To: Design
From: Engineering manager
Subject: Kick-off, auto-tracking phone gimbal mount

People who film themselves while teaching, cooking or exercising walk out of frame. We need a battery-powered desk mount that turns a phone to follow them, with no app and no signal from the phone. Only left-right following has to be automatic.

**Use**
- Follow one person 1 to 4 m away, including someone walking past at 1.4 m/s, 2 m off. Turning must have no end stop.
- Hold phones 65 to 90 mm wide, up to 9 mm thick, 165 mm long and 250 g, upright or sideways, tilted up to 90° forward or back.
- Stand steady on a desk with that phone tilted 45° either way.
- The phone holder comes off, so that a camera of up to 1 kg can sit centred on top.
- Run 22 h per charge, turning a third of the time. Charge from USB-C, 5 V, 1 A.

**Strength**
- On a tripod, the set tilt holds against 10 N pulling forward at the middle of the holder. The holder also survives a 20 N sideways knock there.
- The phone, once turned upright or sideways, stays put against 0.3 N m.
- Users will twist the head by hand and knock the mount off desks. Neither may break it. Use is indoors.

**Fit**
- At most 120 mm across and 220 mm high with the holder upright and shut, and 450 g without a phone.
- 1/4-20 tripod threads to ISO 1222: a socket underneath and a screw on top.

**Business**
- 30,000 a year, mid-priced, so cost matters but the mount must not feel flimsy.
- We are a plastics moulder. Our moulds take up to three side slides, all square to the opening stroke. Assembly is by hand, with screwdrivers and a small press.

The designer's answer:

**What the head has to follow and carry**

A person passing at 1.4 m/s, 2 m away, moves through 0.7 rad/s, or 40°/s. That sets the pan speed. Torque is modest: a 1 kg camera of 150 × 100 mm has 0.0027 kg m² of inertia, and bringing it to 1 rad/s in 0.2 s takes 14 mN m. The hard cases are the knocks, because the holder stands high above a small base.

Tilt stays manual. A 250 g phone with its middle 102 mm from the tilt axis needs 0.25 N m, which would mean a second gearbox, more battery and a wire through the hinge.

**Everything electric turns with the phone**

A camera in a fixed base with a 105° lens would cover less than a third of the circle, so it would take four of them. A turning camera with the battery in the base needs a slip ring. I put the camera, cells, boards and motor all in a dome that turns over a plain base. No wire crosses the joint, so it needs no stop.

The cells set the dome's diameter. Two 18650s, 68 mm long with their tabs, lie either side of the bearing hub, and their corners reach a radius of 48 mm. With a 2 mm wall the dome comes to 107 mm at its rim. The base has a brim 114 mm across, as a base that ends under the dome's rim would hold a long phone tilted to 90° with little to spare.

**A steel spindle through the middle**

A plain plastic ring at 50 mm radius would be the cheapest bearing. Under camera and head it drags with 12 N × 0.2 × 50 mm = 120 mN m, more than the drive gives. Hanging the head on the 3 mm motor shaft fails too, as the sideways knock puts about 3 N m on it.

So one turned steel spindle runs from the tripod socket up to two 688 ball bearings, 12 mm apart. The 20 N knock at 177.5 mm height loads the upper bearing with 20 × 154.5 / 12 = 258 N, less than half the static rating of this size. The spindle is weakest at its 8 mm clip groove: 3.2 N m there gives 63 MPa, or about 190 MPa at the groove's sharp corners, half the yield of this steel when cold-drawn. The bearings sit in an aluminium sleeve moulded into the chassis, because a moulded bore scatters too much to seat them.

**Motor, gears and a slip clutch**

An N20 gearmotor gives 27 mN m at 28 rpm. Its 18-tooth pinion walks round a fixed 54-tooth gear, so the head gets 27 × 3 × 0.9 = 73 mN m at 56°/s.

A hand on the dome would strip this train. The large gear is therefore held only by a spring that presses it on the spindle's flange with 34 N. I estimate slip at 0.11 N m, about 2 N at the dome's rim; this depends on friction and must be tested. The sideways knock acts 11.7 mm behind the pan axis and twists the head with 0.23 N m, so the clutch slips then as well.

**The screw on top and the bracket**

A 1/4-20 stud stands 5 mm above a knurled locking wheel. The phone bracket sits on that wheel and is drawn down by a captive thumb nut in its foot, so it can face any way. Without the bracket, the same stud takes a camera.

**Holding a tilt with finger force**

The 10 N pull acts 72 mm above the tilt axis: 0.72 N m. A hand knob puts about 250 N into an M5 bolt. One tongue between two cheeks, even with 18 mm faces, holds 2 × 0.2 × 250 N × 6.4 mm = 0.64 N m. I interleave four fingers on the arm with five on the foot, which makes eight faces. With small 7.5 mm lands they hold 8 × 0.2 × 250 N × 3.2 mm = 1.28 N m.

The arm is 4 mm thick and 27 mm wide above its shelf. The same pull bends it with 10 N × 55 mm, or 7.6 MPa.

**A clamp that rolls and grips**

The clamp turns on a 1/4-20 stud through the arm's head. With 0.3 N m on the nut the stud pulls with about 240 N, and the two friction faces hold 240 × 0.15 × (8.3 + 6.8 mm) = 0.54 N m. A washer keyed to the stud stops the turning arm from undoing the nut.

Two springs of 0.155 N/mm close the jaw. They grip with 8 N on a 65 mm phone and 16 N on a 90 mm one. An acetal cover guides the rods, as it slides well on steel. An upright phone stands on the arm's padded shelf. For sideways use the clamp is turned with its fixed jaw down, so the spring does not carry the phone.

**Cells, boards and lens**

The cells hold 14.8 Wh. Electronics take 0.59 W, and the motor an estimated 0.23 W for a third of the time: 0.67 W in all. The lens looks 20° up, so that it sees the face of someone standing close to the desk. Its window sits in a cone of 22° half-angle, which a level slide can still draw. The main board lies over the cells and carries the vision module that finds the person, so no app is needed. The port board sits under the top. Keyed plugs join the pack, the motor and the ribbon between boards. The ribbon has a service loop that folds between two cheeks of the dome.

**Moulds, metal and bought parts**

At 30,000 a year the plastic parts are moulded: ABS for dome, base and chassis, and PC-ABS for foot, arm and clamp, which carry the knocks. The dome uses all three slides, for port, button and lens. Studs and jaw rods are cold-headed, the spindle and brass bushes are turned, and pads are die-cut. Motor, bearings, cell pack, camera, connectors, switch and fasteners are bought.

**Assembly and service**

Platform, button, light guides, window and port board go into the dome. The chassis takes bearings, motor, spindle, cells, main board and camera. The ribbon is plugged in, then four screws from below join chassis to dome and three more hold the base. Removing those seven screws, the base's first, opens the mount again, and the foot pad can stay on. The cells are taped down beneath the main board, so changing them is workshop work. The phone bracket is put together apart and goes on last, above the locking wheel.

**Check against the brief**

- Size: met, 114 mm across and 196 mm high.
- Mass: about 398 g estimated against 450 g; to be weighed.
- Phones: met. The jaw opens from 56 to 100 mm between pads, with almost 12 mm of depth before a hook reaches past its pad. Phones wider than about 95 mm cannot pass the hooks straight on.
- Pan: 56°/s against 40°/s, met, with no end stop. Tracking from 1 to 4 m is to be tested. Tooth play of 0.16 mm at 21.6 mm radius allows 0.4°, and the gearbox adds more. Damping grease must keep the head from coasting through it.
- Tilt range: met, 106° forward and 101° back.
- Roll grip: met by calculation, 0.54 against 0.3 N m. Tilt grip: 1.28 against 0.72 N m, less what the knob spends on bending the fingers shut over their play. The tilt holds only if that takes no more than 109 of the 250 N, which has to be worked out. Friction is to be tested.
- Sideways knock: the spindle has ample margin; the whole mount is to be tested.
- Steadiness at 45°: met. About 333 g at 55 mm inside the pad's edge outweighs a 250 g phone at 19 mm beyond it; arm and clamp sit inside that edge. Near 90°, the longest upright phone lies 47 mm beyond the edge, and the 61 g of arm and clamp 7 mm: 0.12 N m, against 0.18 N m from the rest. With the pad's edge at 43.8 mm it would be 0.15 against 0.14 N m, and the mount would tip. It is still to be tried with such a phone.
- 1 kg camera, centred: met. Turning it takes 14 of 73 mN m, and its 10 N is little for the bearings. The tilted clamp is not rated for it.
- Run time: not assured. 14.8 / 0.67 = 22 h, with no reserve for ageing or early cut-off; the pack needs cells of more than 2000 mAh, and is then to be tested. Turning without a rest gives 18 h.
- Charging: met with the mount off and the charger set to 0.75 A. In use, electronics and a stalled motor add 0.12 + 0.28 A, which exceeds 1 A. The port turns with the dome, so a plugged-in cable winds up. The software must hold the pan still while plugged in; this isn't in the design yet.
- Threads: met, with the locking wheel run up until 4.5 mm of stud shows under a camera. Underneath, a tripod plate wider than 61 mm rests on the rubber ring and loses up to 1 mm of thread.
- Slides: met in the dome, with three; open for the clamp housing, whose hook and rod-head pockets also need a lifter inside its mould. Our toolmakers must agree to it, or the housing must be split.
- Assembly: screwdrivers and press suffice, but the clutch's clip goes on against 34 N and needs a fixture, not yet designed.
- Twisting by hand: the clutch covers it once its slip is proven. Desk drop: to be tested, above all on the base's brim, which stands out furthest; ribs in the dome hold the cells down.
- Cost: not costed; moulds, bought parts and labour must be priced before release.

design.py (build123d, millimetres) builds the pieces and their assembly, and ends with product, the parts list, where each made piece names the folder of its shop programs. Its other words: bodies: what moves as one, the first standing still; joins: how the copies of a body hold; joints: a tree, each at 0 in the pose drawn; after: joints that move first; holds_by: the pair that keeps a setting, or hand, or load; stops: copies that meet at the end of a range; couples: gears, screws, belts and cables; followers: pushed along until they touch; springs: their two ends; cables: drawn only; order: each copy with the way it comes from, and how far; show: about six seconds of the product at work; comes_out: pulls right out; carries: the load of its use; yearly: how many are made in a year; spec: the ratings, loads, sizes and flows of such a product; drives: what moves each axis; tools: tool points with their payload. Part 1 of 2:

FILE: design.py
"""Auto-tracking phone mount: a dome that pans over its base, with a tilting, rolling, sprung phone clamp.

The lens and the phone face +y, the charging port -y. Base, spindle, chassis and dome share one datum: the pan axis at desk level.
"""
from math import acos, atan2, copysign, cos, degrees, hypot, pi, radians, sin, tan

from build123d import *


# ---- Moulding and standard faces
WALL = 2.0
RIB = 1.2
DRAFT = 1.0  # degrees
FINE_DRAFT = 0.6  # degrees, on ribs, bores and hinge fingers
PRESS = 0.09  # a moulded seat is so much smaller than the knurl, flats or hexagon in it
SEAT_LAND = 2.9  # the length of a seat that has no draft
PAD_CORNER = 1.0  # of the die-cut pads
TRIPOD_D, TRIPOD_PITCH, BUSH_SINK = 6.35, 1.27, 0.5  # 1/4-20 UNC, the tripod thread of ISO 1222, and its countersink
CASE_SCREW, CASE_SCREW_L, CASE_PILOT, CASE_CLEAR = 2.6, 8, 2.1, 2.9  # thread-forming
SMALL_SCREW, SMALL_SCREW_L, SMALL_PILOT, SMALL_CLEAR = 2.2, 6.5, 1.75, 2.5  # thread-forming

# ---- Base
SOLE_Z, SOLE_R = 1.0, 57.0  # the sole's brim steadies the mount under a long phone tilted to 90 degrees
BASE_TOP_Z, BASE_R = 15.5, 50.7
BASE_FLOOR, BASE_RIBS, BASE_RIB_Z = 2.2, 12, 7.5
PAD_IN, PAD_OUT, PAD_T = 30.5, 55.0, 1.5  # radii and thickness of the foot pad
BASE_ANGLES, BASE_SCREW_R = (90, 210, 330), 11.2
BASE_SCREW, BASE_PITCH, BASE_SCREW_L, DRIVER_HOLE = 2.5, 0.45, 5, 5.6
BASE_SCREWS = [(BASE_SCREW_R * cos(radians(a)), BASE_SCREW_R * sin(radians(a))) for a in BASE_ANGLES]

# ---- Pan axis: spindle, bearings, clutch, gears and motor
BEARING_BORE, BEARING_D, BEARING_W, BEARING_SPAN = 8, 16, 5, 12  # 688ZZ
SLEEVE_D, SLEEVE_BORE, SEAT_LEAD = 19.0, 14.0, 0.4
TIGHT_SEAT, FREE_SEAT = BEARING_D - 0.01, BEARING_D + 0.01  # M7 for the lower outer ring; H7 for the upper one, which floats
SET_BACK = 0.2  # of the spindle's ends and the sleeve's upper shoulder, so that what is screwed there seats first
CHASSIS_Z, CHASSIS_R, SKIRT_Z = 20.5, 50.2, BASE_TOP_Z + 1
FLOOR_Z = CHASSIS_Z + WALL
HUB_TOP = CHASSIS_Z + BEARING_SPAN + BEARING_W
SHAFT_D, SPACER_BORE, SPACER_D, SPACER_LAND, SPACER_STEP = 7.99, 8.1, SLEEVE_BORE - 0.4, 10.4, 0.6
TAIL_D, TAIL_Z, TRIPOD_L = 12.0, SOLE_Z + SET_BACK, 7.0  # the tripod socket is tapped in the spindle's tail
DISC_D, DISC_Z, DISC_T, SHOULDER_D = 28.0, 5.3, 3.0, 10.0  # the spindle's flange
DISC_TOP, SPINDLE_TOP = DISC_Z + DISC_T, HUB_TOP - SET_BACK
SPINDLE_SCREW, SPINDLE_SCREW_L, SPINDLE_THREAD_L = 4, 8, 10.0
SPINDLE_CHAMFER, SPINDLE_SINK, SPINDLE_WASHER = 0.3, 0.3, 1.0
SPINDLE_HOLES = [(TAIL_Z, 1, TRIPOD_D, TRIPOD_L, 5.1, 9.5, BUSH_SINK),  # mouth, way, thread and its length, drill and its depth, countersink
                 (SPINDLE_TOP, -1, SPINDLE_SCREW, SPINDLE_THREAD_L, 3.3, 11.5, SPINDLE_SINK)]
MODULE, GEAR_TEETH, PINION_TEETH, BACKLASH = 0.8, 54, 18, 0.16
GEAR_LIFT, GEAR_W, GEAR_HUB_D, GEAR_HUB_H, GEAR_NECK_D, PINION_W = 0.7, 5.0, 17.0, 2.3, 12.8, 6.0
# The clutch's spring presses with 34 N; the gear slips at 0.11 N m, which is 37 mN m at the motor's shaft
CLUTCH_WIRE, CLUTCH_D, CLUTCH_COILS, CLUTCH_FREE, CLUTCH_L = 1.2, 16.0, 2, 17.2, 6.7
GEAR_SHIM, CLIP_SHIM, SHIM_T = (19, 13), (16, 10), 0.5  # outside and bore, DIN 988
CLIP_D, CLIP_T, GROOVE_D, GROOVE_W = 16.0, 1.0, 8.0, 1.1  # DIN 6799
CLUTCH_Z = DISC_TOP + GEAR_HUB_H + SHIM_T
CLIP_Z = CLUTCH_Z + CLUTCH_L + SHIM_T
MOTOR_W, MOTOR_T, MOTOR_L, GEARBOX_L, MOTOR_BUSH_D, MOTOR_BUSH_L = 12, 10, 24, 9, 4, 0.7  # N20 gearmotor
MOTOR_SHAFT_D, MOTOR_FLAT, MOTOR_SHAFT_L, MOTOR_FLAT_L, MOTOR_THREAD_L = 3, 2.5, 10, 8, 2.1
MOTOR_SCREW, MOTOR_SCREW_L, MOTOR_SCREW_X, MOTOR_Z, WELL_WALL = 1.6, 3, 4.5, 18.5, 1.6
PINION_Y = -MODULE * (GEAR_TEETH + PINION_TEETH) / 2
MOTOR_SCREWS = [(side * MOTOR_SCREW_X, PINION_Y) for side in (1, -1)]

# ---- Dome
DOME = [(53.5, 14), (52.3, 26), (48, 42), (40.3, 57), (30.5, 68)]  # radius and height, rim to top flat
RIM_Z, TOP_Z = DOME[0][1], DOME[-1][1]
TOP_T = 2.5
CEILING_Z = TOP_Z - TOP_T
CASE_R, CASE_ANGLES, CASE_SEAT_Z, CASE_BOSS_D = 43.0, (20, 160, 192, 340), 33.0, 6.0  # uneven, so the chassis fits one way
CASE_SCREWS = [(CASE_R * cos(radians(a)), CASE_R * sin(radians(a))) for a in CASE_ANGLES]
PORT_Y, PORT_Z, PORT_W, PORT_H, PORT_CORNER, PORT_WALL = -36.5, 61.5, 13.6, 9.6, 3.5, 1.2
USB_W, USB_H, USB_L, USB_Z = 8.94, 3.16, 6.8, 63.0  # USB Type-C receptacle, mouth 8.34 x 2.56
PINHOLE_D, PINHOLE_Z = 1.4, 58.4
GUIDE_X, GUIDE_L, GUIDE_W = 23.0, 13.6, 1.2
LENS_Z, WINDOW_Y, WINDOW_D, WINDOW_T, LENS_HOLE = 39.3, 46.9, 11.4, 1.0, 9.0
CAMERA_TILT = 20  # degrees upward: from a desk it sees a standing user's face at 0.7 m
FUNNEL = CAMERA_TILT + 2  # degrees, so that a level slide can draw the window's seat
BUTTON_D, BUTTON_Z, BUTTON_SEAT_X, BUTTON_EARS = 8.0, 48.2, 40.0, 11.0
BUTTON_GAP, SWITCH_TRAVEL = 0.35, 0.25  # the gap keeps the stack of tolerances from holding the switch shut
BUTTON_TRAVEL = BUTTON_GAP + SWITCH_TRAVEL

# ---- Cells, camera and boards
CELL_D, CELL_L, CELL_X = 18.5, 68.0, 24.7  # 18650 with its welded tabs and sleeve
TAPE_W, TAPE_L, TAPE_T, SADDLE_Y, SADDLE_H = 10.0, 36.0, 1.0, 20.0, 9.5
CUSHION_L, CUSHION_T = 46.0, 4.5  # the main board squeezes it by 30 %
CELL_Z = FLOOR_Z + TAPE_T + CELL_D / 2 - 0.15
CELL_STOP_X, CELL_STOP_Y, CELL_STOP_Z = 20.5, 29.5, CELL_Z + CELL_D / 2 + 0.5  # ribs of the dome over the cells' ends
CAMERA_W, CAMERA_T, BARREL_D, BARREL_L = 8.5, 5.0, 7.0, 4.0
CAMERA_BACK = RIB + 0.6 + BARREL_L + CAMERA_T  # behind the window's seat
CRADLE_Y, CRADLE_L, CRADLE_TOP = 34.4, 9.8, 36.5
BOARD_T, MAIN_Z = 1.6, 45.0
MAIN_TOP = MAIN_Z + BOARD_T
MAIN_HALF = [(14, 30.5), (17, 27.5), (26, 27.5), (33, 20), (33, -20), (26, -27.5), (10, -27.5), (8, -22.5)]  # right half of the outline
MAIN_NOSE = [(33, 9), (37.9, 5), (37.9, -5), (33, -9)]  # carries the switch
MAIN_OUTLINE = [*MAIN_HALF[:4], *MAIN_NOSE, *MAIN_HALF[4:], *((-x, y) for x, y in reversed(MAIN_HALF))]
MAIN_SCREWS = [(x, y) for y in (-13, 27) for x in (12.2, -12.2)]
PORT_BOARD_TOP = USB_Z - USB_H / 2
PORT_BOARD_Z = PORT_BOARD_TOP - BOARD_T
PORT_HALF = [(15, -13), (15, -27.5), (5.4, -32.5), (5.4, -35.2)]  # right half of the outline
PORT_SCREWS = [(11.5, -22), (-11.5, -22)]
# Sockets and switch, all surface-mounted: x, y of the middle, and the turn that points the mouth from -y
CELL_SOCKET, LINK_SOCKET, MOTOR_SOCKET, FLEX_SOCKET = (-25, 8, 270), (0, -16.9, 180), (15, -22.2, 0), (0, 23.5, 180)
SWITCH, PORT_SOCKET, USB_SOCKET = (35.9, 0, 90), (0, -18.5, 0), (0, PORT_Y + USB_L / 2 + 0.1, 0)
PH_PITCH, PH_BACK, PH_FRONT, PH_H, PLUG_IN, PLUG_OUT = 2.0, 1.6, 4.4, 5.5, 4.8, 2.0  # JST PH, side entry
MOTOR_WAYS, CELL_WAYS, LINK_WAYS = 2, 3, 4  # no plug fits another's socket
LOOP_Y, LOOP_R, CHANNEL_X = 20.0, 4.5, 4.4  # the link ribbon's service loop, and the cheeks that it folds between
SWITCH_REACH = 2.1

# ---- Platform, stud and locking wheel
PLATFORM_R, PLATFORM_TOP_R, PLATFORM_H = 15.5, 13.0, 7.0
SPIGOT_D, SPIGOT_L, PLATFORM_HUB_D, PLATFORM_SCREW_R = 12.0, 1.5, 15.6, 10.0
PLATFORM_ANGLES = (90, 210, 330)
STUD_L, STUD_AF, STUD_HEAD, STUD_NECK, STUD_POINT = 11.5, 10.0, 3.0, 1.9, 0.7
STUD_PROUD = 5.0  # above the seated wheel, which is run up to the 4.5 of ISO 1222 under a camera
BUSH_D, BUSH_CHAMFER = 9.6, 0.3
FLANGE_D, FLANGE_T, BUSH_RUN = 11.6, 1.0, BUSH_D + 0.3  # a bush's flange, and the hole that it turns in
WHEEL_Z, WHEEL_D, WHEEL_T, WHEEL_RIBS, WHEEL_EDGE, KNURL_DEPTH = 75.0, 29.0, 4.0, 72, 0.6, 0.4

# ---- Hinge foot and tilt knob
FOOT_Z = WHEEL_Z + WHEEL_T
FOOT_L, FOOT_W, FOOT_H, FOOT_CORNER, FOOT_EDGE = 36.0, 19.0, 14.5, 5.5, 0.6
SLOT_Z, SLOT_W, SLOT_H = 6.0, 15.4, 5.5  # the window of the thumb nut
THUMB_D, THUMB_T, THUMB_RIBS = 22.4, 5.0, 56
THUMB_BUSH_L, KEEPER_LIFT, KEEPER_H = 10.5, 0.2, 5.2
TILT_Z, KNUCKLE_R, KNUCKLE_W = 105.5, FOOT_W / 2, 18.0
FINGERS = [(1.55, 1.4), (5.0, 2.1)]  # x and thickness of the arm's fingers, each mirrored
FINGER_EDGE = 0.4
FINGER_PLAY, LAND_D, LAND_RISE = 0.08, 7.5, 0.06  # at each face
BOLT_D, BOLT_L, BOLT_AF, BOLT_HEAD, BOLT_HOLE = 5, 35, 8.0, 3.5, 5.2
NUT_BOSS_X, NUT_T = 12.3, 4.7
KNOB_D, KNOB_T, KNOB_FLUTES, NECK_D, NECK_L, KNOB_WASHER = 22.5, 10.0, 18, 9.5, 7.5, 2.0
KNOB_X = -KNUCKLE_W / 2 - KNOB_WASHER
BOLT_SEAT = NECK_L + 4.5  # from the neck's end to the bolt's head
TILT_RANGE = [-106, 101]  # from stop to stop

# ---- Arm, from the tilt axis
ROLL_RISE, HEAD_R, HEAD_LEAN = 72.0, 12.0, 6.0
ARM_BACK, ARM_T, ARM_EDGE, WAIST_Z, WAIST_R = -16.5, 4.0, 1.0, 37.0, 70.0
ARM_FRONT = ARM_BACK + ARM_T
SHELF_Z, SHELF_T, SHELF_W, SHELF_FRONT, ELBOW_R = 12.8, 4.4, 27.4, 10.0, 5.5
SHELF_PAD_W, SHELF_PAD_L, SHELF_PAD_T, SHELF_PAD_SUNK = 24.0, 20.0, 3.0, 0.6
WASHER_D, WASHER_T, WASHER_PROUD = 21.0, 1.5, 0.8
JOURNAL_D, JOURNAL_RUN = 10.8, 11.0  # the housing's spigot, and the hole that it turns in
KEY_D, KEY_T, KEY_SUNK, KEY_PLAY = 16.0, 1.5, 1.0, 0.15  # the washer that is keyed to the roll stud
WAVE_D, WAVE_BORE, WAVE_T = 12.0, 6.4, 0.5  # DIN 137 A, flat under the tight nut
NUT_D, NUT_H, NUT_FLUTES, NUT_MOUTH = 21.5, 10.5, 12, 8.8
NUT_Y, NUT_BUSH_TOP = ARM_BACK + KEY_SUNK - KEY_T, NUT_H - 0.5
NUT_BUSH_L = NUT_BUSH_TOP - WAVE_T
ROLL_Z = TILT_Z + ROLL_RISE

# ---- Clamp, from the roll axis on its back
CLAMP_Y = ARM_FRONT + WASHER_PROUD
CLAMP_W, CLAMP_H, CLAMP_T, CLAMP_CORNER, CLAMP_EDGE = 71.0, 33.6, 10.0, 4.5, 2.4
HORN_H, HORN_Y, HORN_RAMP_Y, HOOK_Y, HOOK = 37.0, 28.0, 16.0, 20.0, 4.5
SCOOP_Y, SCOOP_W = 18.3, 18.0
HOUSING_END, END_WALL, JAW_PROUD, JAW_OUT, JAW_CORNER = -26.5, 2.0, 0.3, -35.0, 5.5
JAW_X = HOUSING_END - END_WALL
JAW_PAD_L, JAW_PAD_W, JAW_PAD_T = 30.0, 5.6, 1.5
JAW_SEAT_X, JAW_LIP = JAW_X + 1.0, JAW_X + 1.5  # the moving pad's seat, and the face round it
PEG_Y, PEG_D, PEG_L = 13.5, 2.0, 3.0
OPENING, JAW_TRAVEL = 56.0, 44.0  # takes phones 56 to 100 wide
FIXED_X = JAW_SEAT_X + OPENING + 2 * JAW_PAD_T
CLAMP_FLOOR, CLAMP_WALL, COVER_T, COVER_W = 1.6, 1.8, 1.5, 29.8
COVER_Y = CLAMP_T - COVER_T
COVER_SCREW_X, COVER_SCREW, COVER_SCREW_L, COVER_SUNK = 22.0, 2.0, 8.0, 0.15  # the heads lie below the phone
STUD_SEAT, ROLL_HEAD_D, ROLL_HEAD, ROLL_AF, ROLL_STUD_L = 2.3, 10.0, 2.0, 7.0, 13.5
ROLL_KEY_L = STUD_SEAT + WASHER_PROUD + ARM_T  # the hexagon ends inside the keyed washer
ROD_Y, ROD_Z, CHANNEL = (CLAMP_FLOOR + COVER_Y) / 2, 10.5, 7.0
ROD_D, ROD_STOP_D, ROD_HEAD_D, ROD_HEAD, ROD_GRIP = 3.5, 4.8, 6.6, 1.0, 4.4
NOSE_D, NOSE_L = 5.8, 0.7  # the cover's guides reach into the jaw
# Together the springs grip with 5 N at 56, 11 N at 75 and 19 N at 100 wide; wide open they are 3.2 short of solid
SPRING_WIRE, SPRING_D, SPRING_COILS, SPRING_FREE, SPRING_L = 0.5, 6.4, 20, 75.0, 58.7
ROD_X, ROD_SEAT_X = HOUSING_END + SPRING_L, JAW_X - NOSE_L - 0.1
ROD_L, ROD_STOP_L = ROD_X - ROD_SEAT_X + ROD_GRIP, SPRING_L - JAW_TRAVEL

UP = (Align.CENTER, Align.CENTER, Align.MIN)
DOWN = (Align.CENTER, Align.CENTER, Align.MAX)
CUT = Mode.SUBTRACT


# ======== Shared features
def polar(r, angle):
    return r * cos(radians(angle)), r * sin(radians(angle))


def lean(height, angle=FINE_DRAFT):
    return height * tan(radians(angle))


def across(y):
    """The plane at y with x to the right and z up; its normal is -y."""
    return Plane.XZ.offset(-y)


def mirrored(half):
    """All the corners of an outline from those of its right half."""
    return [*half, *((-x, *rest) for x, *rest in reversed(half))]


def outline(corners):
    """A face through corners (x, y) or (x, y, radius)."""
    with BuildSketch() as sketch:
        Polygon(*[c[:2] for c in corners], align=None)
        for x, y, radius in (c for c in corners if len(c) == 3):
            fillet(sketch.vertices().sort_by_distance((x, y, 0))[0], radius)
    face = sketch.sketch.face()
    return face if face.normal_at().Z > 0 else -face


def posts(places, d, start, end, mode=Mode.ADD, angle=FINE_DRAFT):
    """Drafted round posts or holes along z: d across at start, narrower at end."""
    height = abs(end - start)
    with Locations(*[(x, y, start) for x, y in places]):
        Cone(d / 2, d / 2 - lean(height, angle), height, rotation=(0 if end > start else 180, 0, 0), align=UP, mode=mode)


def drafted(face, plane, amount, angle=FINE_DRAFT):
    """A prism from a face laid on plane, narrowing as it leaves the plane."""
    prism = Solid.extrude(face, (0, 0, abs(amount)))
    prism = prism.draft(prism.faces().sort_by(Axis.Z)[1:-1], Plane.XY, angle)
    return plane.location * (prism if amount > 0 else prism.mirror(Plane.XY))


def rect(x0, x1, y0, y1, radius=0):
    return outline([(x, y, radius) if radius else (x, y) for x, y in ((x0, y0), (x1, y0), (x1, y1), (x0, y1))])


def hexagon(flats):
    return outline([polar(flats / 2 / cos(radians(30)), 60 * k) for k in range(6)])


def radial_ribs(angles, r0, r1, start, end, thick=RIB):
    rib = drafted(rect(r0, r1, -thick / 2, thick / 2), Plane.XY.offset(start), end - start)
    return [rib.rotate(Axis.Z, a) for a in angles]


def knurled(d, ribs):
    return outline([polar(d / 2 - KNURL_DEPTH * (k % 2), 180 * k / ribs) for k in range(2 * ribs)])


def fluted(d, flutes, radius, depth):
    with BuildSketch() as sketch:
        Circle(d / 2)
        with PolarLocations(d / 2 + radius - depth, flutes, start_angle=180 / flutes):
            Circle(radius, mode=CUT)
    return sketch.sketch.face()


def toothed(teeth):
    """Involute spur teeth, pressure angle 20 degrees, one tooth on +x."""
    pitch = MODULE * teeth / 2
    base, tip, root = pitch * cos(radians(20)), pitch + MODULE, pitch - 1.25 * MODULE
    involute = lambda r: tan(acos(base / r)) - acos(base / r)
    half = lambda r: degrees((pi * MODULE - BACKLASH) / (4 * pitch) + involute(pitch) - involute(max(r, base)))
    radii = [max(base, root) + (tip - max(base, root)) * t for t in (0, 0.15, 0.4, 0.7, 1)]
    foot, step = half(root) + 0.5, 360 / teeth
    with BuildLine() as tooth:
        for side in (-1, 1):
            Spline(*[polar(r, side * half(r)) for r in radii])
            Line(polar(root, side * foot), polar(radii[0], side * half(radii[0])))
        RadiusArc(polar(tip, -half(tip)), polar(tip, half(tip)), -tip)
        RadiusArc(polar(root, foot), polar(root, step - foot), -root)
    face = Face(Wire([edge.rotate(Axis.Z, k * step) for k in range(teeth) for edge in tooth.edges()]))
    return face if face.normal_at().Z > 0 else -face


def sharp_edges(part):
    """Edges at which the faces meet at more than 20 degrees."""
    normals = {}
    for face in part.faces():
        for edge in face.edges():
            normals.setdefault(edge, []).append(face.normal_at(edge @ 0.5))
    return [edge for edge, pair in normals.items() if len(pair) == 2 and pair[0].get_angle(pair[1]) > 20]


def turned(corners):
    """A solid of revolution about z from corners (r, z) or (r, z, radius)."""
    return Solid.revolve(Plane.XZ.location * outline(corners), 360, Axis.Z)


def ring(outside, bore, height):
    with BuildPart() as part:
        Cylinder(outside / 2, height, align=UP)
        Hole(bore / 2)
    return part.part


# ======== Base
def make_base():
    floor, centre, pilot, ring_r = SOLE_Z + BASE_FLOOR, [(0, 0)], TAIL_D / 2 + 0.1, DISC_D / 2 + 0.4
    with BuildPart() as part:
        # The brim thickens toward the wall, which stands on it with draft on both sides
        add(turned([(0, SOLE_Z), (SOLE_R, SOLE_Z, 0.8), (SOLE_R - 0.1, floor, 0.8), (BASE_R + 0.2, floor + 0.8, 1), (BASE_R, BASE_TOP_Z),
                    (BASE_R - WALL + 0.2, BASE_TOP_Z), (BASE_R - WALL, floor, 0.8), (0, floor)]))
        # The spindle's flange stands on a hub, three towers and three ribs, inside a ring from which deep ribs run to the rim
        posts(centre, TAIL_D + 2 * WALL, floor, DISC_Z)
        posts(BASE_SCREWS, DRIVER_HOLE + 3.6, floor, DISC_Z)
        add(radial_ribs([a + 60 for a in BASE_ANGLES], pilot + 1, ring_r + 0.5, floor, DISC_Z, 1.6))
        add(turned([(ring_r - 0.1, floor), (ring_r + 1.6, floor), (ring_r + 1.5, BASE_RIB_Z), (ring_r, BASE_RIB_Z)]))
        add(radial_ribs([360 * k / BASE_RIBS for k in range(BASE_RIBS)], ring_r + 0.5, BASE_R - 1, floor - 1, BASE_RIB_Z, 1.4))
        add(turned([(0, SOLE_Z), (pilot, SOLE_Z), (pilot + 0.05, DISC_Z - 0.4), (pilot + 0.45, DISC_Z), (0, DISC_Z)]), mode=CUT)
        posts(BASE_SCREWS, DRIVER_HOLE, SOLE_Z, DISC_Z - WALL, CUT)
        with Locations(*[(x, y, DISC_Z) for x, y in BASE_SCREWS]):
            Hole(BASE_SCREW / 2 + 0.2)
        with BuildSketch(Plane.XY.offset(SOLE_Z)):  # recess of the foot pad
            Circle(PAD_OUT + 0.2)
            Circle(PAD_IN - 0.2, mode=CUT)
        extrude(amount=PAD_T - SOLE_Z, mode=CUT)
    return part.part


def make_foot_pad():
    return ring(2 * PAD_OUT, 2 * PAD_IN, PAD_T)


def bush(length, flange=True):
    """A 1/4-20 bush, countersunk at z = 0. The plastic round it takes its torque by a knurl and its pull by the flange."""
    bore, r, c, neck = TRIPOD_D / 2, BUSH_D / 2, BUSH_CHAMFER, length - FLANGE_T
    flanged = [(r, neck), (FLANGE_D / 2, neck), (FLANGE_D / 2, length), (bore, length)]
    plain = [(r, length - c), (r - c, length), (bore + BUSH_SINK, length), (bore, length - BUSH_SINK)]
    with BuildPart() as part:
        with BuildSketch(Plane.XZ):
            Polygon((bore, BUSH_SINK), (bore + BUSH_SINK, 0), (r - c, 0), (r, c), *(flanged if flange else plain), align=None)
        revolve(axis=Axis.Z)
    return part.part


def make_wheel_bush():
    return bush(WHEEL_T)


def make_thumb_bush():
    return bush(THUMB_BUSH_L)


def make_nut_bush():
    # It needs no flange, for its own end bears on the wave washer
    return bush(NUT_BUSH_L, flange=False)


# ======== Pan axis
def drill_point(d):
    return d / 2 / tan(radians(59))


def make_spindle():
    # One piece from the tripod socket to the bearings: tail, flange that is the clutch's face, shank with the clip's groove, bearing seats
    tail, shank, r, c, groove = TAIL_D / 2, SHOULDER_D / 2, SHAFT_D / 2, SPINDLE_CHAMFER, CLIP_Z + CLIP_T
    with BuildPart() as part:
        add(turned([(0, TAIL_Z), (tail - c, TAIL_Z), (tail, TAIL_Z + c), (tail, DISC_Z), (DISC_D / 2, DISC_Z), (DISC_D / 2, DISC_TOP), (shank, DISC_TOP),
                    (shank, groove - GROOVE_W), (GROOVE_D / 2, groove - GROOVE_W), (GROOVE_D / 2, groove), (shank, groove), (shank, CHASSIS_Z),
                    (r, CHASSIS_Z), (r, SPINDLE_TOP - c), (r - c, SPINDLE_TOP), (0, SPINDLE_TOP)]))
        for mouth, way, d, length, drill, depth, sink in SPINDLE_HOLES:
            hole = [(0, 0), (d / 2 + sink, 0), (d / 2, sink), (d / 2, length), (drill / 2, length), (drill / 2, depth), (0, depth + drill_point(drill))]
            add(turned([(radius, mouth + way * z) for radius, z in hole]), mode=CUT)
        with Locations(*[(x, y, DISC_TOP) for x, y in BASE_SCREWS]):
            Hole(BASE_SCREW / 2)
    return part.part


def make_bearing_spacer():
    # Its lands touch the inner rings only; its wider middle centres it in the sleeve; both ends are alike
    length, bore, land = BEARING_SPAN - BEARING_W, SPACER_BORE / 2, SPACER_LAND / 2
    end = [(bore, SPINDLE_SINK), (bore + SPINDLE_SINK, 0), (land, 0), (land, SPACER_STEP), (SPACER_D / 2, SPACER_STEP)]
    with BuildPart() as part:
        add(turned([*end, *((r, length - z) for r, z in reversed(end))]))
    return part.part


def make_bearing_sleeve():
    # Knurled and moulded into the chassis, since a moulded bore scatters too much to seat a bearing
    r, tight, free, bore, top = SLEEVE_D / 2, TIGHT_SEAT / 2, FREE_SEAT / 2, SLEEVE_BORE / 2, HUB_TOP - CHASSIS_Z
    upper = top - BEARING_W - SET_BACK
    with BuildPart() as part:
        add(turned([(tight + SEAT_LEAD, 0), (r, 0), (r, top), (free + SEAT_LEAD, top), (free, top - SEAT_LEAD), (free, upper), (bore, upper),
                    (bore, BEARING_W), (tight, BEARING_W), (tight, SEAT_LEAD)]))
    return part.part


def make_pan_gear():
    # Free on the spindle; the spring presses its hub on the flange as an overload clutch. Its neck guides it and ends just under the clip
    rim, top, bore, neck = MODULE * GEAR_TEETH / 2 - 2.6, GEAR_LIFT + GEAR_W, SHOULDER_D / 2 + 0.06, CLUTCH_Z + CLUTCH_L - 0.3 - DISC_TOP
    with BuildPart() as part:
        extrude(Pos(Z=GEAR_LIFT) * toothed(GEAR_TEETH), GEAR_W)
        add(turned([(0, top), (rim, top), (rim - 0.1, GEAR_HUB_H, 0.45), (0, GEAR_HUB_H)]), mode=CUT)  # cored to a web
        posts([(0, 0)], GEAR_HUB_D, GEAR_LIFT, 0, angle=3)
        posts([(0, 0)], GEAR_NECK_D, GEAR_HUB_H, neck)
        add(turned([(0, 0), (bore + 0.4, 0), (bore, 0.4), (bore + lean(neck), neck), (0, neck)]), mode=CUT)
    return part.part


def make_clutch_spring():
    return ring(CLUTCH_D, CLUTCH_D - 2 * CLUTCH_WIRE, CLUTCH_L)


def d_shape(less):
    with BuildSketch() as sketch:
        Circle((MOTOR_SHAFT_D - less) / 2)
        split(bisect_by=Plane.XZ.offset(MOTOR_FLAT - (MOTOR_SHAFT_D + less) / 2), keep=Keep.BOTTOM)
    return sketch.sketch.face()


def make_pinion():
    # Pressed on the motor's D-shaft, and captive over the base's ribs; it walks round the pan gear
    with BuildPart() as part:
        extrude(toothed(PINION_TEETH), PINION_W)
        for face, inward in ((0, 1), (PINION_W, -1)):  # cored to a web in the middle
            floor = face + inward * (PINION_W - WALL) / 2
            add(turned([(3.4, face), (5.0, face), (4.9, floor, 0.5), (3.5, floor, 0.5)]), mode=CUT)
        extrude(d_shape(PRESS), PINION_W, mode=CUT)
        chamfer(part.faces().filter_by(Plane.XY).group_by(Axis.Z)[-1].sort_by(SortBy.AREA)[0].inner_wires()[0].edges(), 0.3)
    return part.part


AT_WINDOW = Location((0, WINDOW_Y, LENS_Z), (CAMERA_TILT - 90, 0, 0))  # z along the line of sight, y downward
AT_CAMERA = AT_WINDOW * Pos(Z=-CAMERA_BACK)


def camera_room(more=0.0):
    """What lies in front of the camera's back and above its underside."""
    return AT_CAMERA * Pos(0, CAMERA_W / 2 + more, -more) * Box(30, 30, 30, align=(Align.CENTER, Align.MAX, Align.MIN), mode=Mode.PRIVATE)


def motor_well(more):
    return rect(-MOTOR_W / 2 - more, MOTOR_W / 2 + more, PINION_Y - MOTOR_T / 2 - more, PINION_Y + MOTOR_T / 2 + more)


def make_chassis():
    # Turns on the spindle and carries the dome and all that is electric
    centre, cup_rim, half, well_z = [(0, 0)], CASE_SEAT_Z + 1, CAMERA_W / 2 + 0.15, MOTOR_Z - WELL_WALL
    floor, under, cradle_front = Plane.XY.offset(FLOOR_Z), Plane.XY.offset(CHASSIS_Z), CRADLE_Y + CRADLE_L
    with BuildPart() as part:
        # floor with its skirt and ribs
        add(radial_ribs((0, 45, 80, 100, 135, 176, 215, 325), SLEEVE_D / 2 + 0.5, CHASSIS_R - 1.5, CHASSIS_Z, SKIRT_Z))
        add(turned([(0, CHASSIS_Z), (CHASSIS_R - 2, CHASSIS_Z), (CHASSIS_R - 1.9, SKIRT_Z), (CHASSIS_R - 0.7, SKIRT_Z), (CHASSIS_R - 0.6, CHASSIS_Z),
                    (CHASSIS_R, CHASSIS_Z), (CHASSIS_R, FLOOR_Z - 0.5), (CHASSIS_R - 0.5, FLOOR_Z), (0, FLOOR_Z)]))
        # bearing hub, cups that meet the dome's bosses, and board posts
        posts(centre, SLEEVE_D + 2 * WALL, FLOOR_Z, HUB_TOP)
        add(turned([(0, FLOOR_Z), (16, FLOOR_Z), (SLEEVE_D / 2 + 1, FLOOR_Z + 1.6), (0, FLOOR_Z + 1.6)]))
        posts(CASE_SCREWS, 9.2, FLOOR_Z, cup_rim)
        posts(MAIN_SCREWS, 5.8, FLOOR_Z, MAIN_Z)
        for pair in (MAIN_SCREWS[:2], MAIN_SCREWS[2:]):
            add(radial_ribs([degrees(atan2(y, x)) for x, y in pair], 9, hypot(*pair[0]), FLOOR_Z, FLOOR_Z + 9))
        # saddles and end stops of the cells
        for x in (CELL_X, -CELL_X):
            for side in (1, -1):
                y, end = side * SADDLE_Y, side * (CELL_L / 2 + 0.5 + WALL / 2)
                add(drafted(rect(x - 10.7, x + 10.7, y - 0.7, y + 0.7), floor, SADDLE_H))
                add(drafted(rect(x - 3.5, x + 3.5, end - WALL / 2, end + WALL / 2), floor, 8.5))
            with Locations((x, 0, CELL_Z)):
                Cylinder(CELL_D / 2 + 0.1, 2 * SADDLE_Y + 2 * RIB, rotation=(90, 0, 0), mode=CUT)
        # the camera's cradle, cored from below
        add(drafted(rect(-half - 1.6, half + 1.6, CRADLE_Y, cradle_front, 1), floor, CRADLE_TOP - FLOOR_Z))
        add(drafted(rect(-half, half, CRADLE_Y, cradle_front + 1), Plane.XY.offset(CRADLE_TOP), FLOOR_Z - CRADLE_TOP) & camera_room(), mode=CUT)
        add(drafted(rect(-half, half, CRADLE_Y + 1.6, cradle_front - 1.6), under, 10.5) - camera_room(1.6), mode=CUT)
        # the motor's well, which clocks it, with a lead-in and the pilot of its bush
        add(drafted(motor_well(0.15 + WELL_WALL), under, well_z - CHASSIS_Z))
        add([drafted(motor_well(0.15), floor, MOTOR_Z - FLOOR_Z), drafted(motor_well(0.65), floor, -0.6, 45)], mode=CUT)
        posts([(0, PINION_Y)], MOTOR_BUSH_D + 0.1, MOTOR_Z, well_z, CUT)
        posts(MOTOR_SCREWS, MOTOR_SCREW + 0.25, MOTOR_Z, well_z, CUT)
        # the sleeve's room, screw holes and corings
        add(turned([(0, CHASSIS_Z), (SLEEVE_D / 2, CHASSIS_Z), (SLEEVE_D / 2, HUB_TOP), (0, HUB_TOP)]), mode=CUT)
        posts(CASE_SCREWS, 5.8, CHASSIS_Z, CASE_SEAT_Z - WALL, CUT)
        posts(CASE_SCREWS, CASE_BOSS_D + 0.6, cup_rim, CASE_SEAT_Z, CUT, 12)
        posts(CASE_SCREWS, CASE_CLEAR, CASE_SEAT_Z, CASE_SEAT_Z - WALL, CUT)
        posts(MAIN_SCREWS, CASE_PILOT + 0.05, MAIN_Z, MAIN_Z - CASE_SCREW_L, CUT)
        posts(MAIN_SCREWS, 3.0, CHASSIS_Z, MAIN_Z - CASE_SCREW_L - 1.5, CUT)
    return part.part


def pad(length, width, thickness):
    with BuildPart() as part:
        with BuildSketch():
            RectangleRounded(length, width, PAD_CORNER)
        extrude(amount=thickness)
    return part.part


def make_cell_tape():
    return pad(TAPE_W, TAPE_L, TAPE_T)


def make_cell_cushion():
    # Keeps its cell in the saddles and off the board
    return pad(TAPE_W, CUSHION_L, CUSHION_T)


# ======== Dome
def dome_body(inset=0.0):
    """The solid dome, or what lies inset inside its skin."""
    skin = Edge.make_spline([Vector(r, z) for r, z in DOME])
    steps = [k / 8 for k in range(9)]
    points = [skin.position_at(t) + skin.tangent_at(t).rotate(Axis.Z, 90) * inset for t in steps]
    with BuildPart() as part:
        with BuildSketch(Plane.XZ):
            with BuildLine():
                curve = Spline(*points) if inset else Spline(*DOME)
                Polyline(curve @ 1, (0, (curve @ 1).Y), (0, (curve @ 0).Y), curve @ 0)
            make_face()
        revolve(axis=Axis.Z)
        if inset:
            split(bisect_by=Plane.XY.offset(TOP_Z - TOP_T * inset / WALL), keep=Keep.BOTTOM)
    return part.part


def port_face(more=0.0):
    return rect(-PORT_W / 2 - more, PORT_W / 2 + more, PORT_Z - PORT_H / 2 - more, PORT_Z + PORT_H / 2 + more, PORT_CORNER + more)


def arch(half, low, high, radius):
    """Rounded at its low end, square at the other."""
    return outline([(-half, low, radius), (half, low, radius), (half, high), (-half, high)])


def port_recess(length=40):
    return Solid.make_loft([(across(PORT_Y - y).location * port_face(lean(y, 3))).wire() for y in (0, length)])


def lens_funnel():
    # The window's conical seat, which leaves the lens its angle of view
    seat, hole = WINDOW_D / 2 + 0.05, LENS_HOLE / 2
    return AT_WINDOW * turned([(0, -WALL), (hole - lean(WALL, FUNNEL), -WALL), (hole, 0), (seat, 0), (seat + lean(5, FUNNEL), 5), (0, 5)])


def button_hole(length=40):
    return Solid.make_cone(BUTTON_D / 2 + 0.15, BUTTON_D / 2 + 0.15 + lean(length), length, Plane((BUTTON_SEAT_X, 0, BUTTON_Z), z_dir=(1, 0, 0)))


def make_dome():
    port_in, port_low = PORT_Y + PORT_WALL, PORT_Z - PORT_H / 2
    with BuildPart() as inside:  # what stands inside the shell
        posts(CASE_SCREWS, CASE_BOSS_D + 2 * lean(22), CASE_SEAT_Z + 22, CASE_SEAT_Z)
        add(radial_ribs(CASE_ANGLES, CASE_R, CASE_R + 8, CASE_SEAT_Z + 12, CASE_SEAT_Z + 1.5, 1.4))
        posts(PORT_SCREWS, 4.8, TOP_Z, PORT_BOARD_TOP)
        extrude(across(port_in).location * arch(PORT_W / 2 + 1.5, port_low - 1.5, TOP_Z, PORT_CORNER + 1.5), 10)
        extrude(AT_WINDOW * Pos(Z=-RIB) * Rot(Z=180) * arch(WINDOW_D / 2 + 2.7, -WINDOW_D / 2 - 2.7, 20, 8), 8)
        extrude(Plane.YZ.offset(BUTTON_SEAT_X).location * arch(BUTTON_EARS / 2 + 0.2, BUTTON_Z - BUTTON_D / 2 - 1.5, BUTTON_Z + 9, 3), 10)
        for side in (1, -1):
            y = side * (BUTTON_EARS / 2 + 0.15 + RIB / 2)  # cheeks that keep the button upright
            add(drafted(rect(BUTTON_SEAT_X - 1.4, BUTTON_SEAT_X + 7, y - RIB / 2, y + RIB / 2), Plane.XY.offset(BUTTON_Z + 8), -9))
            x = side * CHANNEL_X  # cheeks between which the link ribbon folds
            add(drafted(rect(x - RIB / 2, x + RIB / 2, LOOP_Y - 6, LOOP_Y + LOOP_R + 2), Plane.XY.offset(CEILING_Z), -11))
            for y in (CELL_STOP_Y, -CELL_STOP_Y):  # hard stops that keep the cells in their saddles when the mount is dropped
                add(drafted(rect(*sorted((side * CELL_STOP_X, side * CASE_R)), y - 0.7, y + 0.7), Plane.XY.offset(CELL_STOP_Z + 19), -19))
        add(dome_body(WALL / 2), mode=Mode.INTERSECT)
    with BuildPart() as part:
        add(dome_body())
        fillet(part.edges().filter_by(GeomType.CIRCLE).sort_by(Axis.Z)[0], 0.8)
        fillet(part.edges().filter_by(GeomType.CIRCLE).sort_by(Axis.Z)[-1], 1.5)
        loft([across(PORT_Y).location * port_face(), across(PORT_Y + 6).location * port_face(lean(6, 2))])  # the port's pad stands proud at its top
        add(dome_body(WALL), mode=CUT)
        add(inside.part)
        add(port_recess(), mode=CUT)  # and is sunk at its bottom
        extrude(across(port_in).location * arch(PORT_W / 2 - PORT_WALL, PORT_Z + PORT_H / 2 - PORT_WALL, port_low, PORT_CORNER - PORT_WALL), -8, mode=CUT)
        with BuildSketch(across(PORT_Y)):
            with Locations((0, USB_Z)):
                RectangleRounded(USB_W + 0.3, USB_H + 0.3, 1.4)
            with Locations((0, PINHOLE_Z)):
                Circle(PINHOLE_D / 2)
        extrude(amount=-PORT_WALL, mode=CUT)
        add([lens_funnel(), button_hole()], mode=CUT)
        with BuildSketch(Plane.XY.offset(TOP_Z)):
            with Locations((GUIDE_X, 0), (-GUIDE_X, 0)):
                Rectangle(GUIDE_L + 0.2, GUIDE_W + 0.2)
            Circle(SPIGOT_D / 2 + 0.1)
            with Locations(*[polar(PLATFORM_SCREW_R, a) for a in PLATFORM_ANGLES]):
                Circle(CASE_CLEAR / 2)
        extrude(amount=-TOP_T - 0.5, mode=CUT)
        posts(CASE_SCREWS, CASE_PILOT + 0.05, CASE_SEAT_Z, CASE_SEAT_Z + 14.5, CUT)
        posts(PORT_SCREWS, SMALL_PILOT + 0.05, PORT_BOARD_TOP, TOP_Z - 1.1, CUT)
    return part.part


def make_light_guide():
    """Spreads a status LED of the main board along a slit in the top flat. Origin: the middle of the slit's top."""
    half, tip = GUIDE_L / 2, MAIN_TOP + 1.6 - TOP_Z
    with BuildPart() as part:
        extrude(Plane.XZ.location * rect(-half, half, -TOP_T, 0), GUIDE_W / 2, both=True)
        extrude(Plane.XZ.location * outline(mirrored([(1.8, tip), (half - 0.4, -TOP_T - 2, 4), (half - 0.4, -TOP_T)])), GUIDE_W, both=True)
    return part.part


def make_lens_window():
    bevel = 0.4  # it lies in the seat's cone
    rim = WINDOW_D / 2 + lean(bevel, FUNNEL)
    with BuildPart() as part:
        add(turned([(0, 0), (WINDOW_D / 2, 0), (rim, bevel), (rim, WINDOW_T), (0, WINDOW_T)]))
    return part.part


BUTTON_PIN = BUTTON_SEAT_X - SWITCH[0] - SWITCH_REACH - BUTTON_GAP


def make_power_button():
    # Along +z from its seat; its face follows the dome's slope, and its pin pushes the switch
    face = Plane((0, 0, 5.7), z_dir=(0, -sin(radians(26)), cos(radians(26))))
    with BuildPart() as hollow:
        posts([(0, 0)], BUTTON_D - 2 * RIB, -RIB, 9)
        split(bisect_by=face.offset(-1.4), keep=Keep.BOTTOM)
        posts([(0, 0)], 2.3, 9, -RIB, CUT)
    with BuildPart() as part:
        posts([(0, 0)], BUTTON_D, 0, 9)
        split(bisect_by=face, keep=Keep.BOTTOM)
        fillet(part.faces().sort_by(Axis.Z)[-1].edges(), 0.5)
        extrude(rect(-BUTTON_EARS / 2, BUTTON_EARS / 2, -BUTTON_D / 2 - 0.2, BUTTON_D / 2 + 0.2, 0.8), -RIB)
        add(hollow.part, mode=CUT)
        posts([(0, 0)], 2.3 - 2 * lean(9 + RIB), -RIB, -BUTTON_PIN, angle=30)  # the cone lets the switch slide past as the dome is shut
    return part.part


def board(corners, screws, clearance):
    with BuildPart() as part:
        with BuildSketch():
            add(outline(corners))
            with Locations(*screws):
                Circle(clearance / 2, mode=CUT)
        extrude(amount=BOARD_T)
    return part.part


def make_main_board():
    return board(MAIN_OUTLINE, MAIN_SCREWS, CASE_CLEAR)


def make_port_board():
    return board(mirrored(PORT_HALF), PORT_SCREWS, SMALL_CLEAR)


# ======== Platform and locking wheel
STUD_BLANK = round(TRIPOD_D - 0.65 * TRIPOD_PITCH, 2)


def rolled_shank(start, thread, end):
    """A 1/4-20 UNC shank along z; its rolled thread ends in a neck."""
    r, neck = TRIPOD_D / 2, STUD_BLANK / 2
    return turned([(0, start), (neck, start), (neck, thread), (r, thread), (r, end - STUD_POINT), (r - STUD_POINT, end), (0, end)])


def make_stud():
    """The shank points to +z from under the head."""
    with BuildPart() as part:
        add(rolled_shank(0, STUD_NECK, STUD_L))
        with BuildSketch():
            RegularPolygon(STUD_AF / 2, 6, major_radius=False)
        extrude(amount=-STUD_HEAD)
    return part.part


PLATFORM_STUD = WHEEL_Z + WHEEL_T + STUD_PROUD - STUD_L - TOP_Z


def make_platform():
    screws = [polar(PLATFORM_SCREW_R, a) for a in PLATFORM_ANGLES]
    with BuildPart() as part:
        add(turned([(0, -SPIGOT_L), (SPIGOT_D / 2 - 0.4, -SPIGOT_L), (SPIGOT_D / 2 - 0.05, 0.6 - SPIGOT_L), (SPIGOT_D / 2, 0),
                    (PLATFORM_HUB_D / 2 - 0.1, 0), (PLATFORM_HUB_D / 2, PLATFORM_STUD), (PLATFORM_TOP_R - 1.3, PLATFORM_STUD), (PLATFORM_R - WALL, 0),
                    (PLATFORM_R, 0), (PLATFORM_TOP_R, PLATFORM_H, 0.6), (0, PLATFORM_H)]))
        posts(screws, 5.4, PLATFORM_STUD, 0)
        add(radial_ribs(PLATFORM_ANGLES, PLATFORM_SCREW_R, PLATFORM_TOP_R + 0.55, PLATFORM_STUD, 0, 4))
        posts(screws, CASE_PILOT + 0.05, 0, CASE_SCREW_L - TOP_T + 0.5, CUT)
        add(make_stud().moved(Pos(Z=PLATFORM_STUD)), mode=CUT)
    return part.part


def thumb_wheel(d, thickness, ribs, cored_from):
    """A knurled disc, moulded over its bush. The coring and the bush's flange lie in the face at z = cored_from."""
    floor, neck, far = WALL if cored_from else thickness - WALL, abs(cored_from - FLANGE_T), thickness - cored_from
    with BuildPart() as part:
        add(drafted(knurled(d, ribs), Plane.XY, thickness, DRAFT))
        hub, rim = FLANGE_D / 2 + 1.6, d / 2 - KNURL_DEPTH - 1.7
        add(turned([(hub, cored_from), (rim, cored_from), (rim - 0.1, floor, 0.6), (hub + 0.1, floor, 0.6)]), mode=CUT)
        add(turned([(0, cored_from), (FLANGE_D / 2, cored_from), (FLANGE_D / 2, neck), (BUSH_D / 2, neck), (BUSH_D / 2, far), (0, far)]), mode=CUT)
    return part.part


def make_locking_wheel():
    r = WHEEL_D / 2 + 0.05
    with BuildPart() as part:
        add(thumb_wheel(WHEEL_D, WHEEL_T, WHEEL_RIBS, 0))
        add(turned([(0, 0), (r, 0, WHEEL_EDGE), (r - lean(WHEEL_T, DRAFT), WHEEL_T, WHEEL_EDGE), (0, WHEEL_T)]), mode=Mode.INTERSECT)
    return part.part


def make_thumb_nut():
    return thumb_wheel(THUMB_D, THUMB_T, THUMB_RIBS, THUMB_T)


# ======== Tilt hinge
def knuckle(axis_z, root_z):
    """Side view of the fingers: round about the axis, square toward their root."""
    with BuildSketch() as sketch:
        with Locations((0, axis_z)):
            Circle(KNUCKLE_R)
        add(rect(-KNUCKLE_R, KNUCKLE_R, *sorted((axis_z, root_z))))
    return Plane.YZ.location * sketch.sketch.face()


def finger(x0, x1, axis_z, root_z):
    """Only its two round lands grip. They are flat and square to the bolt, so the grip is the same at every tilt; the drafted rest lies behind them."""
    ends = sorted((root_z, axis_z + copysign(KNUCKLE_R + 1, axis_z - root_z)))
    with BuildPart() as part:
        add(drafted(rect(x0 + LAND_RISE, x1 - LAND_RISE, *ends), Plane.XZ, KNUCKLE_R + 1))
        extrude(knuckle(axis_z, root_z), KNUCKLE_W, both=True, mode=Mode.INTERSECT)
        fillet([e for e in sharp_edges(part.part) if abs(e.center().Z - root_z) > 0.2 and e.center().Y < -0.1], FINGER_EDGE)
        mirror(about=Plane.XZ)
        with Locations(((x0 + x1) / 2, 0, axis_z)):
            Cylinder(LAND_D / 2, x1 - x0, rotation=(0, 90, 0))
    return part.part


def thumb_pocket():
    # The thumb nut shows in the rear window, and goes in by a full-width mouth in front
    r, y = THUMB_D / 2 + 0.4, FOOT_W / 2 + 2
    with BuildPart() as part:
        with BuildSketch(Plane.XY.offset(SLOT_Z - 1)):
            Circle(r)
            add(outline(mirrored([(r, 0), (r + 0.2, y)])))
            add(rect(-SLOT_W / 2, SLOT_W / 2, -y, 0))
        extrude(amount=SLOT_H + 2)
        split(bisect_by=Plane((0, -FOOT_W / 2, SLOT_Z - 0.1), z_dir=(0, lean(1), 1)), keep=Keep.TOP)
        split(bisect_by=Plane((0, -FOOT_W / 2, SLOT_Z + SLOT_H), z_dir=(0, -lean(1), 1)), keep=Keep.BOTTOM)
        with Locations(*[(side * (BUSH_D / 2 + 1.5), -y, SLOT_Z) for side in (1, -1)]):  # two level rails bear the nut
            Box(RIB, y + 3, 1, align=(Align.CENTER, Align.MIN, Align.MAX), mode=CUT)
    return part.part


def foot_pockets():
    # Either side of the thumb nut, open to the sole
    x, y = FOOT_L / 2 - 2.2, FOOT_W / 2 - 2.1
    plans = [outline([(side * 13.3, 5.4), (side * 13.3, -1), (side * 10.6, -y), (side * x, -y, 3.7), (side * x, 5.4, 2)]) for side in (1, -1)]
    return [drafted(plan, Plane.XY.offset(SLOT_Z - WALL), FOOT_H - SLOT_Z) for plan in plans]


def u_shape(r, y):
    """Round about the origin, and straight from there to y."""
    with BuildSketch() as sketch:
        Circle(r)
        add(rect(-r, r, 0, y))
    return sketch.sketch.face()


BUSH_WAY = BUSH_RUN / 2 + lean(SLOT_Z)

def make_hinge_foot():
    axis, boss, y, root = TILT_Z - FOOT_Z, NUT_BOSS_X - KNUCKLE_W / 2 + 0.5, FOOT_W / 2, FOOT_H - 1
    slots = [x + side * (thick / 2 + FINGER_PLAY) for x, thick in FINGERS for side in (-1, 1)]
    faces = sorted(side * x for x in (*slots, KNUCKLE_W / 2) for side in (1, -1))
    # The slots' floor falls to the front, where it stops the arm
    sill = outline([(-y, root), (y, root), (y, axis - KNUCKLE_R * tan(radians(-TILT_RANGE[0] / 2))), (0, FOOT_H + 0.4), (-y, FOOT_H + 0.3)])
    blend = [(KNUCKLE_W / 2 + 3, root), (KNUCKLE_W / 2 + 3, FOOT_H - 0.05), (KNUCKLE_W / 2 - 0.1, FOOT_H - 0.05, 2.5), (KNUCKLE_W / 2 - 0.1, FOOT_H + 3),
             (KNUCKLE_W / 2 - 1, FOOT_H + 3), (KNUCKLE_W / 2 - 1, root)]
    with BuildPart() as part:
        add(drafted(rect(-FOOT_L / 2, FOOT_L / 2, -1, FOOT_H), Plane.XZ, y))
        split(bisect_by=Plane.XY)
        fillet([e for e in sharp_edges(part.part) if abs(e.center().X) > FOOT_L / 2 - 1 and e.center().Y < 0.1 - y], FOOT_CORNER)
        fillet([e for e in sharp_edges(part.part) if e.center().Z > root and e.center().Y < -0.1], FOOT_EDGE)
        mirror(about=Plane.XZ)
        extrude(Plane.YZ.location * rect(-y, y, root, FOOT_H + 1), slots[-1] + 1, both=True, mode=CUT)
        extrude(Plane.YZ.location * sill, slots[-1] + 1, both=True)
        add([finger(x0, x1, axis, root) for x0, x1 in zip(faces[::2], faces[1::2])])
        for side in (1, -1):
            add([drafted(outline([(side * x, *rest) for x, *rest in blend]), Plane.XZ, way * (y - FOOT_EDGE)) for way in (1, -1)])
        with Locations(Location((KNUCKLE_W / 2 - 0.5, 0, axis), (0, 90, 0))):  # boss of the hinge nut
            add(turned([(0, 0), (8.6, 0), (7.6, 1.8, 2), (5.8, boss, 0.5), (0, boss)]))
        mouth = Plane.YZ.offset(NUT_BOSS_X).shift_origin((NUT_BOSS_X, 0, axis))
        extrude(mouth.location * hexagon(BOLT_AF - PRESS), -NUT_T, mode=CUT)
        add(drafted(hexagon(BOLT_AF + 0.2), mouth, SEAT_LAND - NUT_T), mode=CUT)
        with Locations((0, 0, axis)):
            Cylinder(BOLT_HOLE / 2, FOOT_L, rotation=(0, 90, 0), mode=CUT)
        add(thumb_pocket(), mode=CUT)
        # the cored sole, with a walled slot by which the thumb nut's bush goes in from the front
        add(drafted(rect(1.9 - FOOT_L / 2, FOOT_L / 2 - 1.9, 1.7 - FOOT_W / 2, FOOT_W / 2 - 1.7, 3.7), Plane.XY, SLOT_Z - WALL), mode=CUT)
        add(foot_pockets(), mode=CUT)
        add(drafted(u_shape(BUSH_WAY + 1.6, FOOT_W / 2 - 1), Plane.XY.offset(SLOT_Z - WALL), WALL - SLOT_Z))
        add(drafted(u_shape(BUSH_WAY, FOOT_W), Plane.XY, SLOT_Z), mode=CUT)
    return part.part


def make_foot_keeper():
    # Shuts the slot in front of the bush, so that the thumb nut is captive
    half, back = BUSH_WAY - 0.05, BUSH_RUN / 2
    with BuildPart() as part:
        add(drafted(rect(-half, half, back, FOOT_W / 2), Plane.XY, KEEPER_H))
        add(drafted(rect(1.4 - half, half - 1.4, back + 1.4, FOOT_W / 2 - 1.4, 0.5), Plane.XY, KEEPER_H - 1.4), mode=CUT)
    return part.part


def make_hinge_bolt():
    with BuildPart() as part:
        with BuildSketch():
            RegularPolygon(BOLT_AF / 2, 6, major_radius=False)
        extrude(amount=BOLT_HEAD)
        Cylinder(BOLT_D / 2, BOLT_L, align=DOWN)
        chamfer(part.edges().filter_by(GeomType.CIRCLE).sort_by(Axis.Z)[0], 0.6)
    return part.part


def make_tilt_knob():
    """Along +z from the end of its neck."""
    top = NECK_L + KNOB_T
    with BuildPart() as part:
        add(drafted(fluted(KNOB_D, KNOB_FLUTES, 1.9, 0.6), Plane.XY.offset(NECK_L), KNOB_T, DRAFT))
        add(turned([(0, 0), (KNOB_D, 0), (KNOB_D, top - 6), (KNOB_D / 2 + 0.3, top - 1.3), (KNOB_D / 2 - 1.2, top), (0, top)]), mode=Mode.INTERSECT)
        add(turned([(6.2, NECK_L), (8.8, NECK_L), (8.6, top - WALL, 0.6), (6.5, top - WALL, 0.6)]), mode=CUT)
        posts([(0, 0)], NECK_D + 0.1, NECK_L, 0)
        add(make_hinge_bolt().moved(Pos(Z=BOLT_SEAT)), mode=CUT)
    return part.part


ARM_MID = ARM_BACK + ARM_T / 2


def shelf_top(y):
    return SHELF_Z + SHELF_T - lean(y - ARM_FRONT)


def make_arm():
    head = (HEAD_R * cos(radians(HEAD_LEAN)), ROLL_RISE - HEAD_R * sin(radians(HEAD_LEAN)))
    waist = (head[0] - lean(head[1] - WAIST_Z, HEAD_LEAN), WAIST_Z, WAIST_R)
    half = [(SHELF_W / 2, SHELF_Z - 1), (SHELF_W / 2, SHELF_Z + SHELF_T + 1.3, 8), waist, head]
    with BuildSketch() as front:
        add(outline(mirrored(half)))
        with Locations((0, ROLL_RISE)):
            Circle(HEAD_R)
    top = ROLL_RISE + HEAD_R + 1
    side = outline([(ARM_BACK, top), (ARM_BACK, SHELF_Z + lean(-ARM_BACK), ELBOW_R), (0, SHELF_Z), (SHELF_FRONT, SHELF_Z + lean(SHELF_FRONT), 0.5),
                    (SHELF_FRONT, shelf_top(SHELF_FRONT), 0.5), (ARM_FRONT, shelf_top(ARM_FRONT), 1.5), (ARM_FRONT, top)])
    with BuildPart() as fingers:
        add([finger(at - thick / 2, at + thick / 2, 0, SHELF_Z + 1) for x, thick in FINGERS for at in (x, -x)])
        Cylinder(BOLT_HOLE / 2, KNUCKLE_W, rotation=(0, 90, 0), mode=CUT)
    with BuildPart() as part:
        add(drafted(front.sketch.face(), across(ARM_BACK), ARM_BACK - SHELF_FRONT - 1))
        extrude(Plane.YZ.location * side, SHELF_W, both=True, mode=Mode.INTERSECT)
        fillet([e for e in sharp_edges(part.part) if e.center().Y < ARM_BACK + ELBOW_R and (e.center().Y < ARM_MID or e.center().Z < SHELF_Z + 2)], ARM_EDGE)
        add(fingers.part)
        ends = (SHELF_FRONT - SHELF_PAD_L - 0.6, SHELF_FRONT + 1)
        recess = outline([*((y, shelf_top(y) - SHELF_PAD_SUNK) for y in ends), *((y, SHELF_Z + 6) for y in reversed(ends))])
        extrude(Plane.YZ.location * recess, SHELF_PAD_W / 2 + 0.4, both=True, mode=CUT)
        with Locations(Location((0, ARM_FRONT, ROLL_RISE), (-90, 0, 0))):  # the roll bearing, between the recesses of its two washers
            CounterBoreHole(JOURNAL_RUN / 2, WASHER_D / 2 + 0.15, WASHER_T - WASHER_PROUD, ARM_T)
            posts([(0, 0)], KEY_D + 0.6, -ARM_T, KEY_SUNK - ARM_T, CUT, 3)
    return part.part


def make_shelf_pad():
    return pad(SHELF_PAD_W, SHELF_PAD_L, SHELF_PAD_T)


# ======== Roll joint
def make_friction_washer():
    return ring(WASHER_D, JOURNAL_RUN + 0.1, WASHER_T)


ROLL_THREAD = ROLL_KEY_L + TRIPOD_PITCH


def make_roll_stud():
    # Along +z from under its head. The hexagon keys it to the housing and to the washer
    with BuildPart() as part:
        Cylinder(ROLL_HEAD_D / 2, ROLL_HEAD, align=DOWN)
        extrude(hexagon(ROLL_AF), ROLL_KEY_L)
        add(rolled_shank(ROLL_KEY_L, ROLL_THREAD, ROLL_STUD_L))
    return part.part


KEY_HOLE = [(*polar((ROLL_AF + KEY_PLAY) / 2 / cos(radians(30)), 60 * k), 0.3) for k in range(6)]


def make_keyed_washer():
    # It turns with the stud, so the arm's friction cannot undo the nut
    with BuildPart() as part:
        Cylinder(KEY_D / 2, KEY_T, align=UP)
        extrude(outline(KEY_HOLE), KEY_T, mode=CUT)
    return part.part


def make_clamp_nut():
    """Along +z from its skirt, which stands just off the arm; moulded over its bush."""
    top, r, lip, c, hub = NUT_H, BUSH_D / 2, NUT_BUSH_TOP, BUSH_CHAMFER, WAVE_T + BUSH_CHAMFER
    with BuildPart() as part:
        add(drafted(fluted(NUT_D, NUT_FLUTES, 2.4, 0.9), Plane.XY, top, DRAFT))
        add(turned([(0, 0), (NUT_D, 0), (NUT_D, top - 6), (NUT_D / 2 + 0.3, top - 1), (NUT_D / 2 - 0.9, top), (0, top)]), mode=Mode.INTERSECT)
        add(turned([(0, 0), (8.4, 0), (8.25, top - WALL, 0.6), (6.65, top - WALL, 0.6), (6.5, hub), (0, hub)]), mode=CUT)
        add(turned([(0, 0), (r, 0), (r, lip - c), (r - c, lip), (NUT_MOUTH / 2, lip), (NUT_MOUTH / 2, top), (0, top)]), mode=CUT)
    return part.part


# ======== Phone clamp
def side_view(half):
    """A face on the yz plane from its upper half."""
    return outline([*half, *((c[0], -c[1], *c[2:]) for c in reversed(half))])


def horns(inset=0.0):
    """Upper half of a jaw's side view from its ramp on: a horn, and the scoop beside it."""
    return [(HORN_RAMP_Y, HORN_H / 2 - inset, 12), (HORN_Y - inset, HORN_H / 2 - 0.2 - inset, 3.5 - inset),
            (HORN_Y - inset, SCOOP_W / 2 + 1 + inset, 3.5 - inset), (SCOOP_Y - inset, SCOOP_W / 2 - 1 + inset, 5 + inset)]


def hook(face, way, reach):
    """Plan of a jaw's face from its hook on, which reaches toward the middle of the clamp."""
    tip = face + way * reach
    return [(face, HOOK_Y, 5), (tip, HORN_Y - 2.2, 2), (tip, HORN_Y + 3)]


def outer_edges(part, open_x):
    """The sharp edges of a jaw's blank, but for those of its open end at x."""
    return [e for e in sharp_edges(part) if abs(e.center().X - open_x) > 0.3]


def seam(y):
    """A point of the drafted face where the housing meets the cover's end wall."""
    return HOUSING_END + lean(y - COVER_Y), y
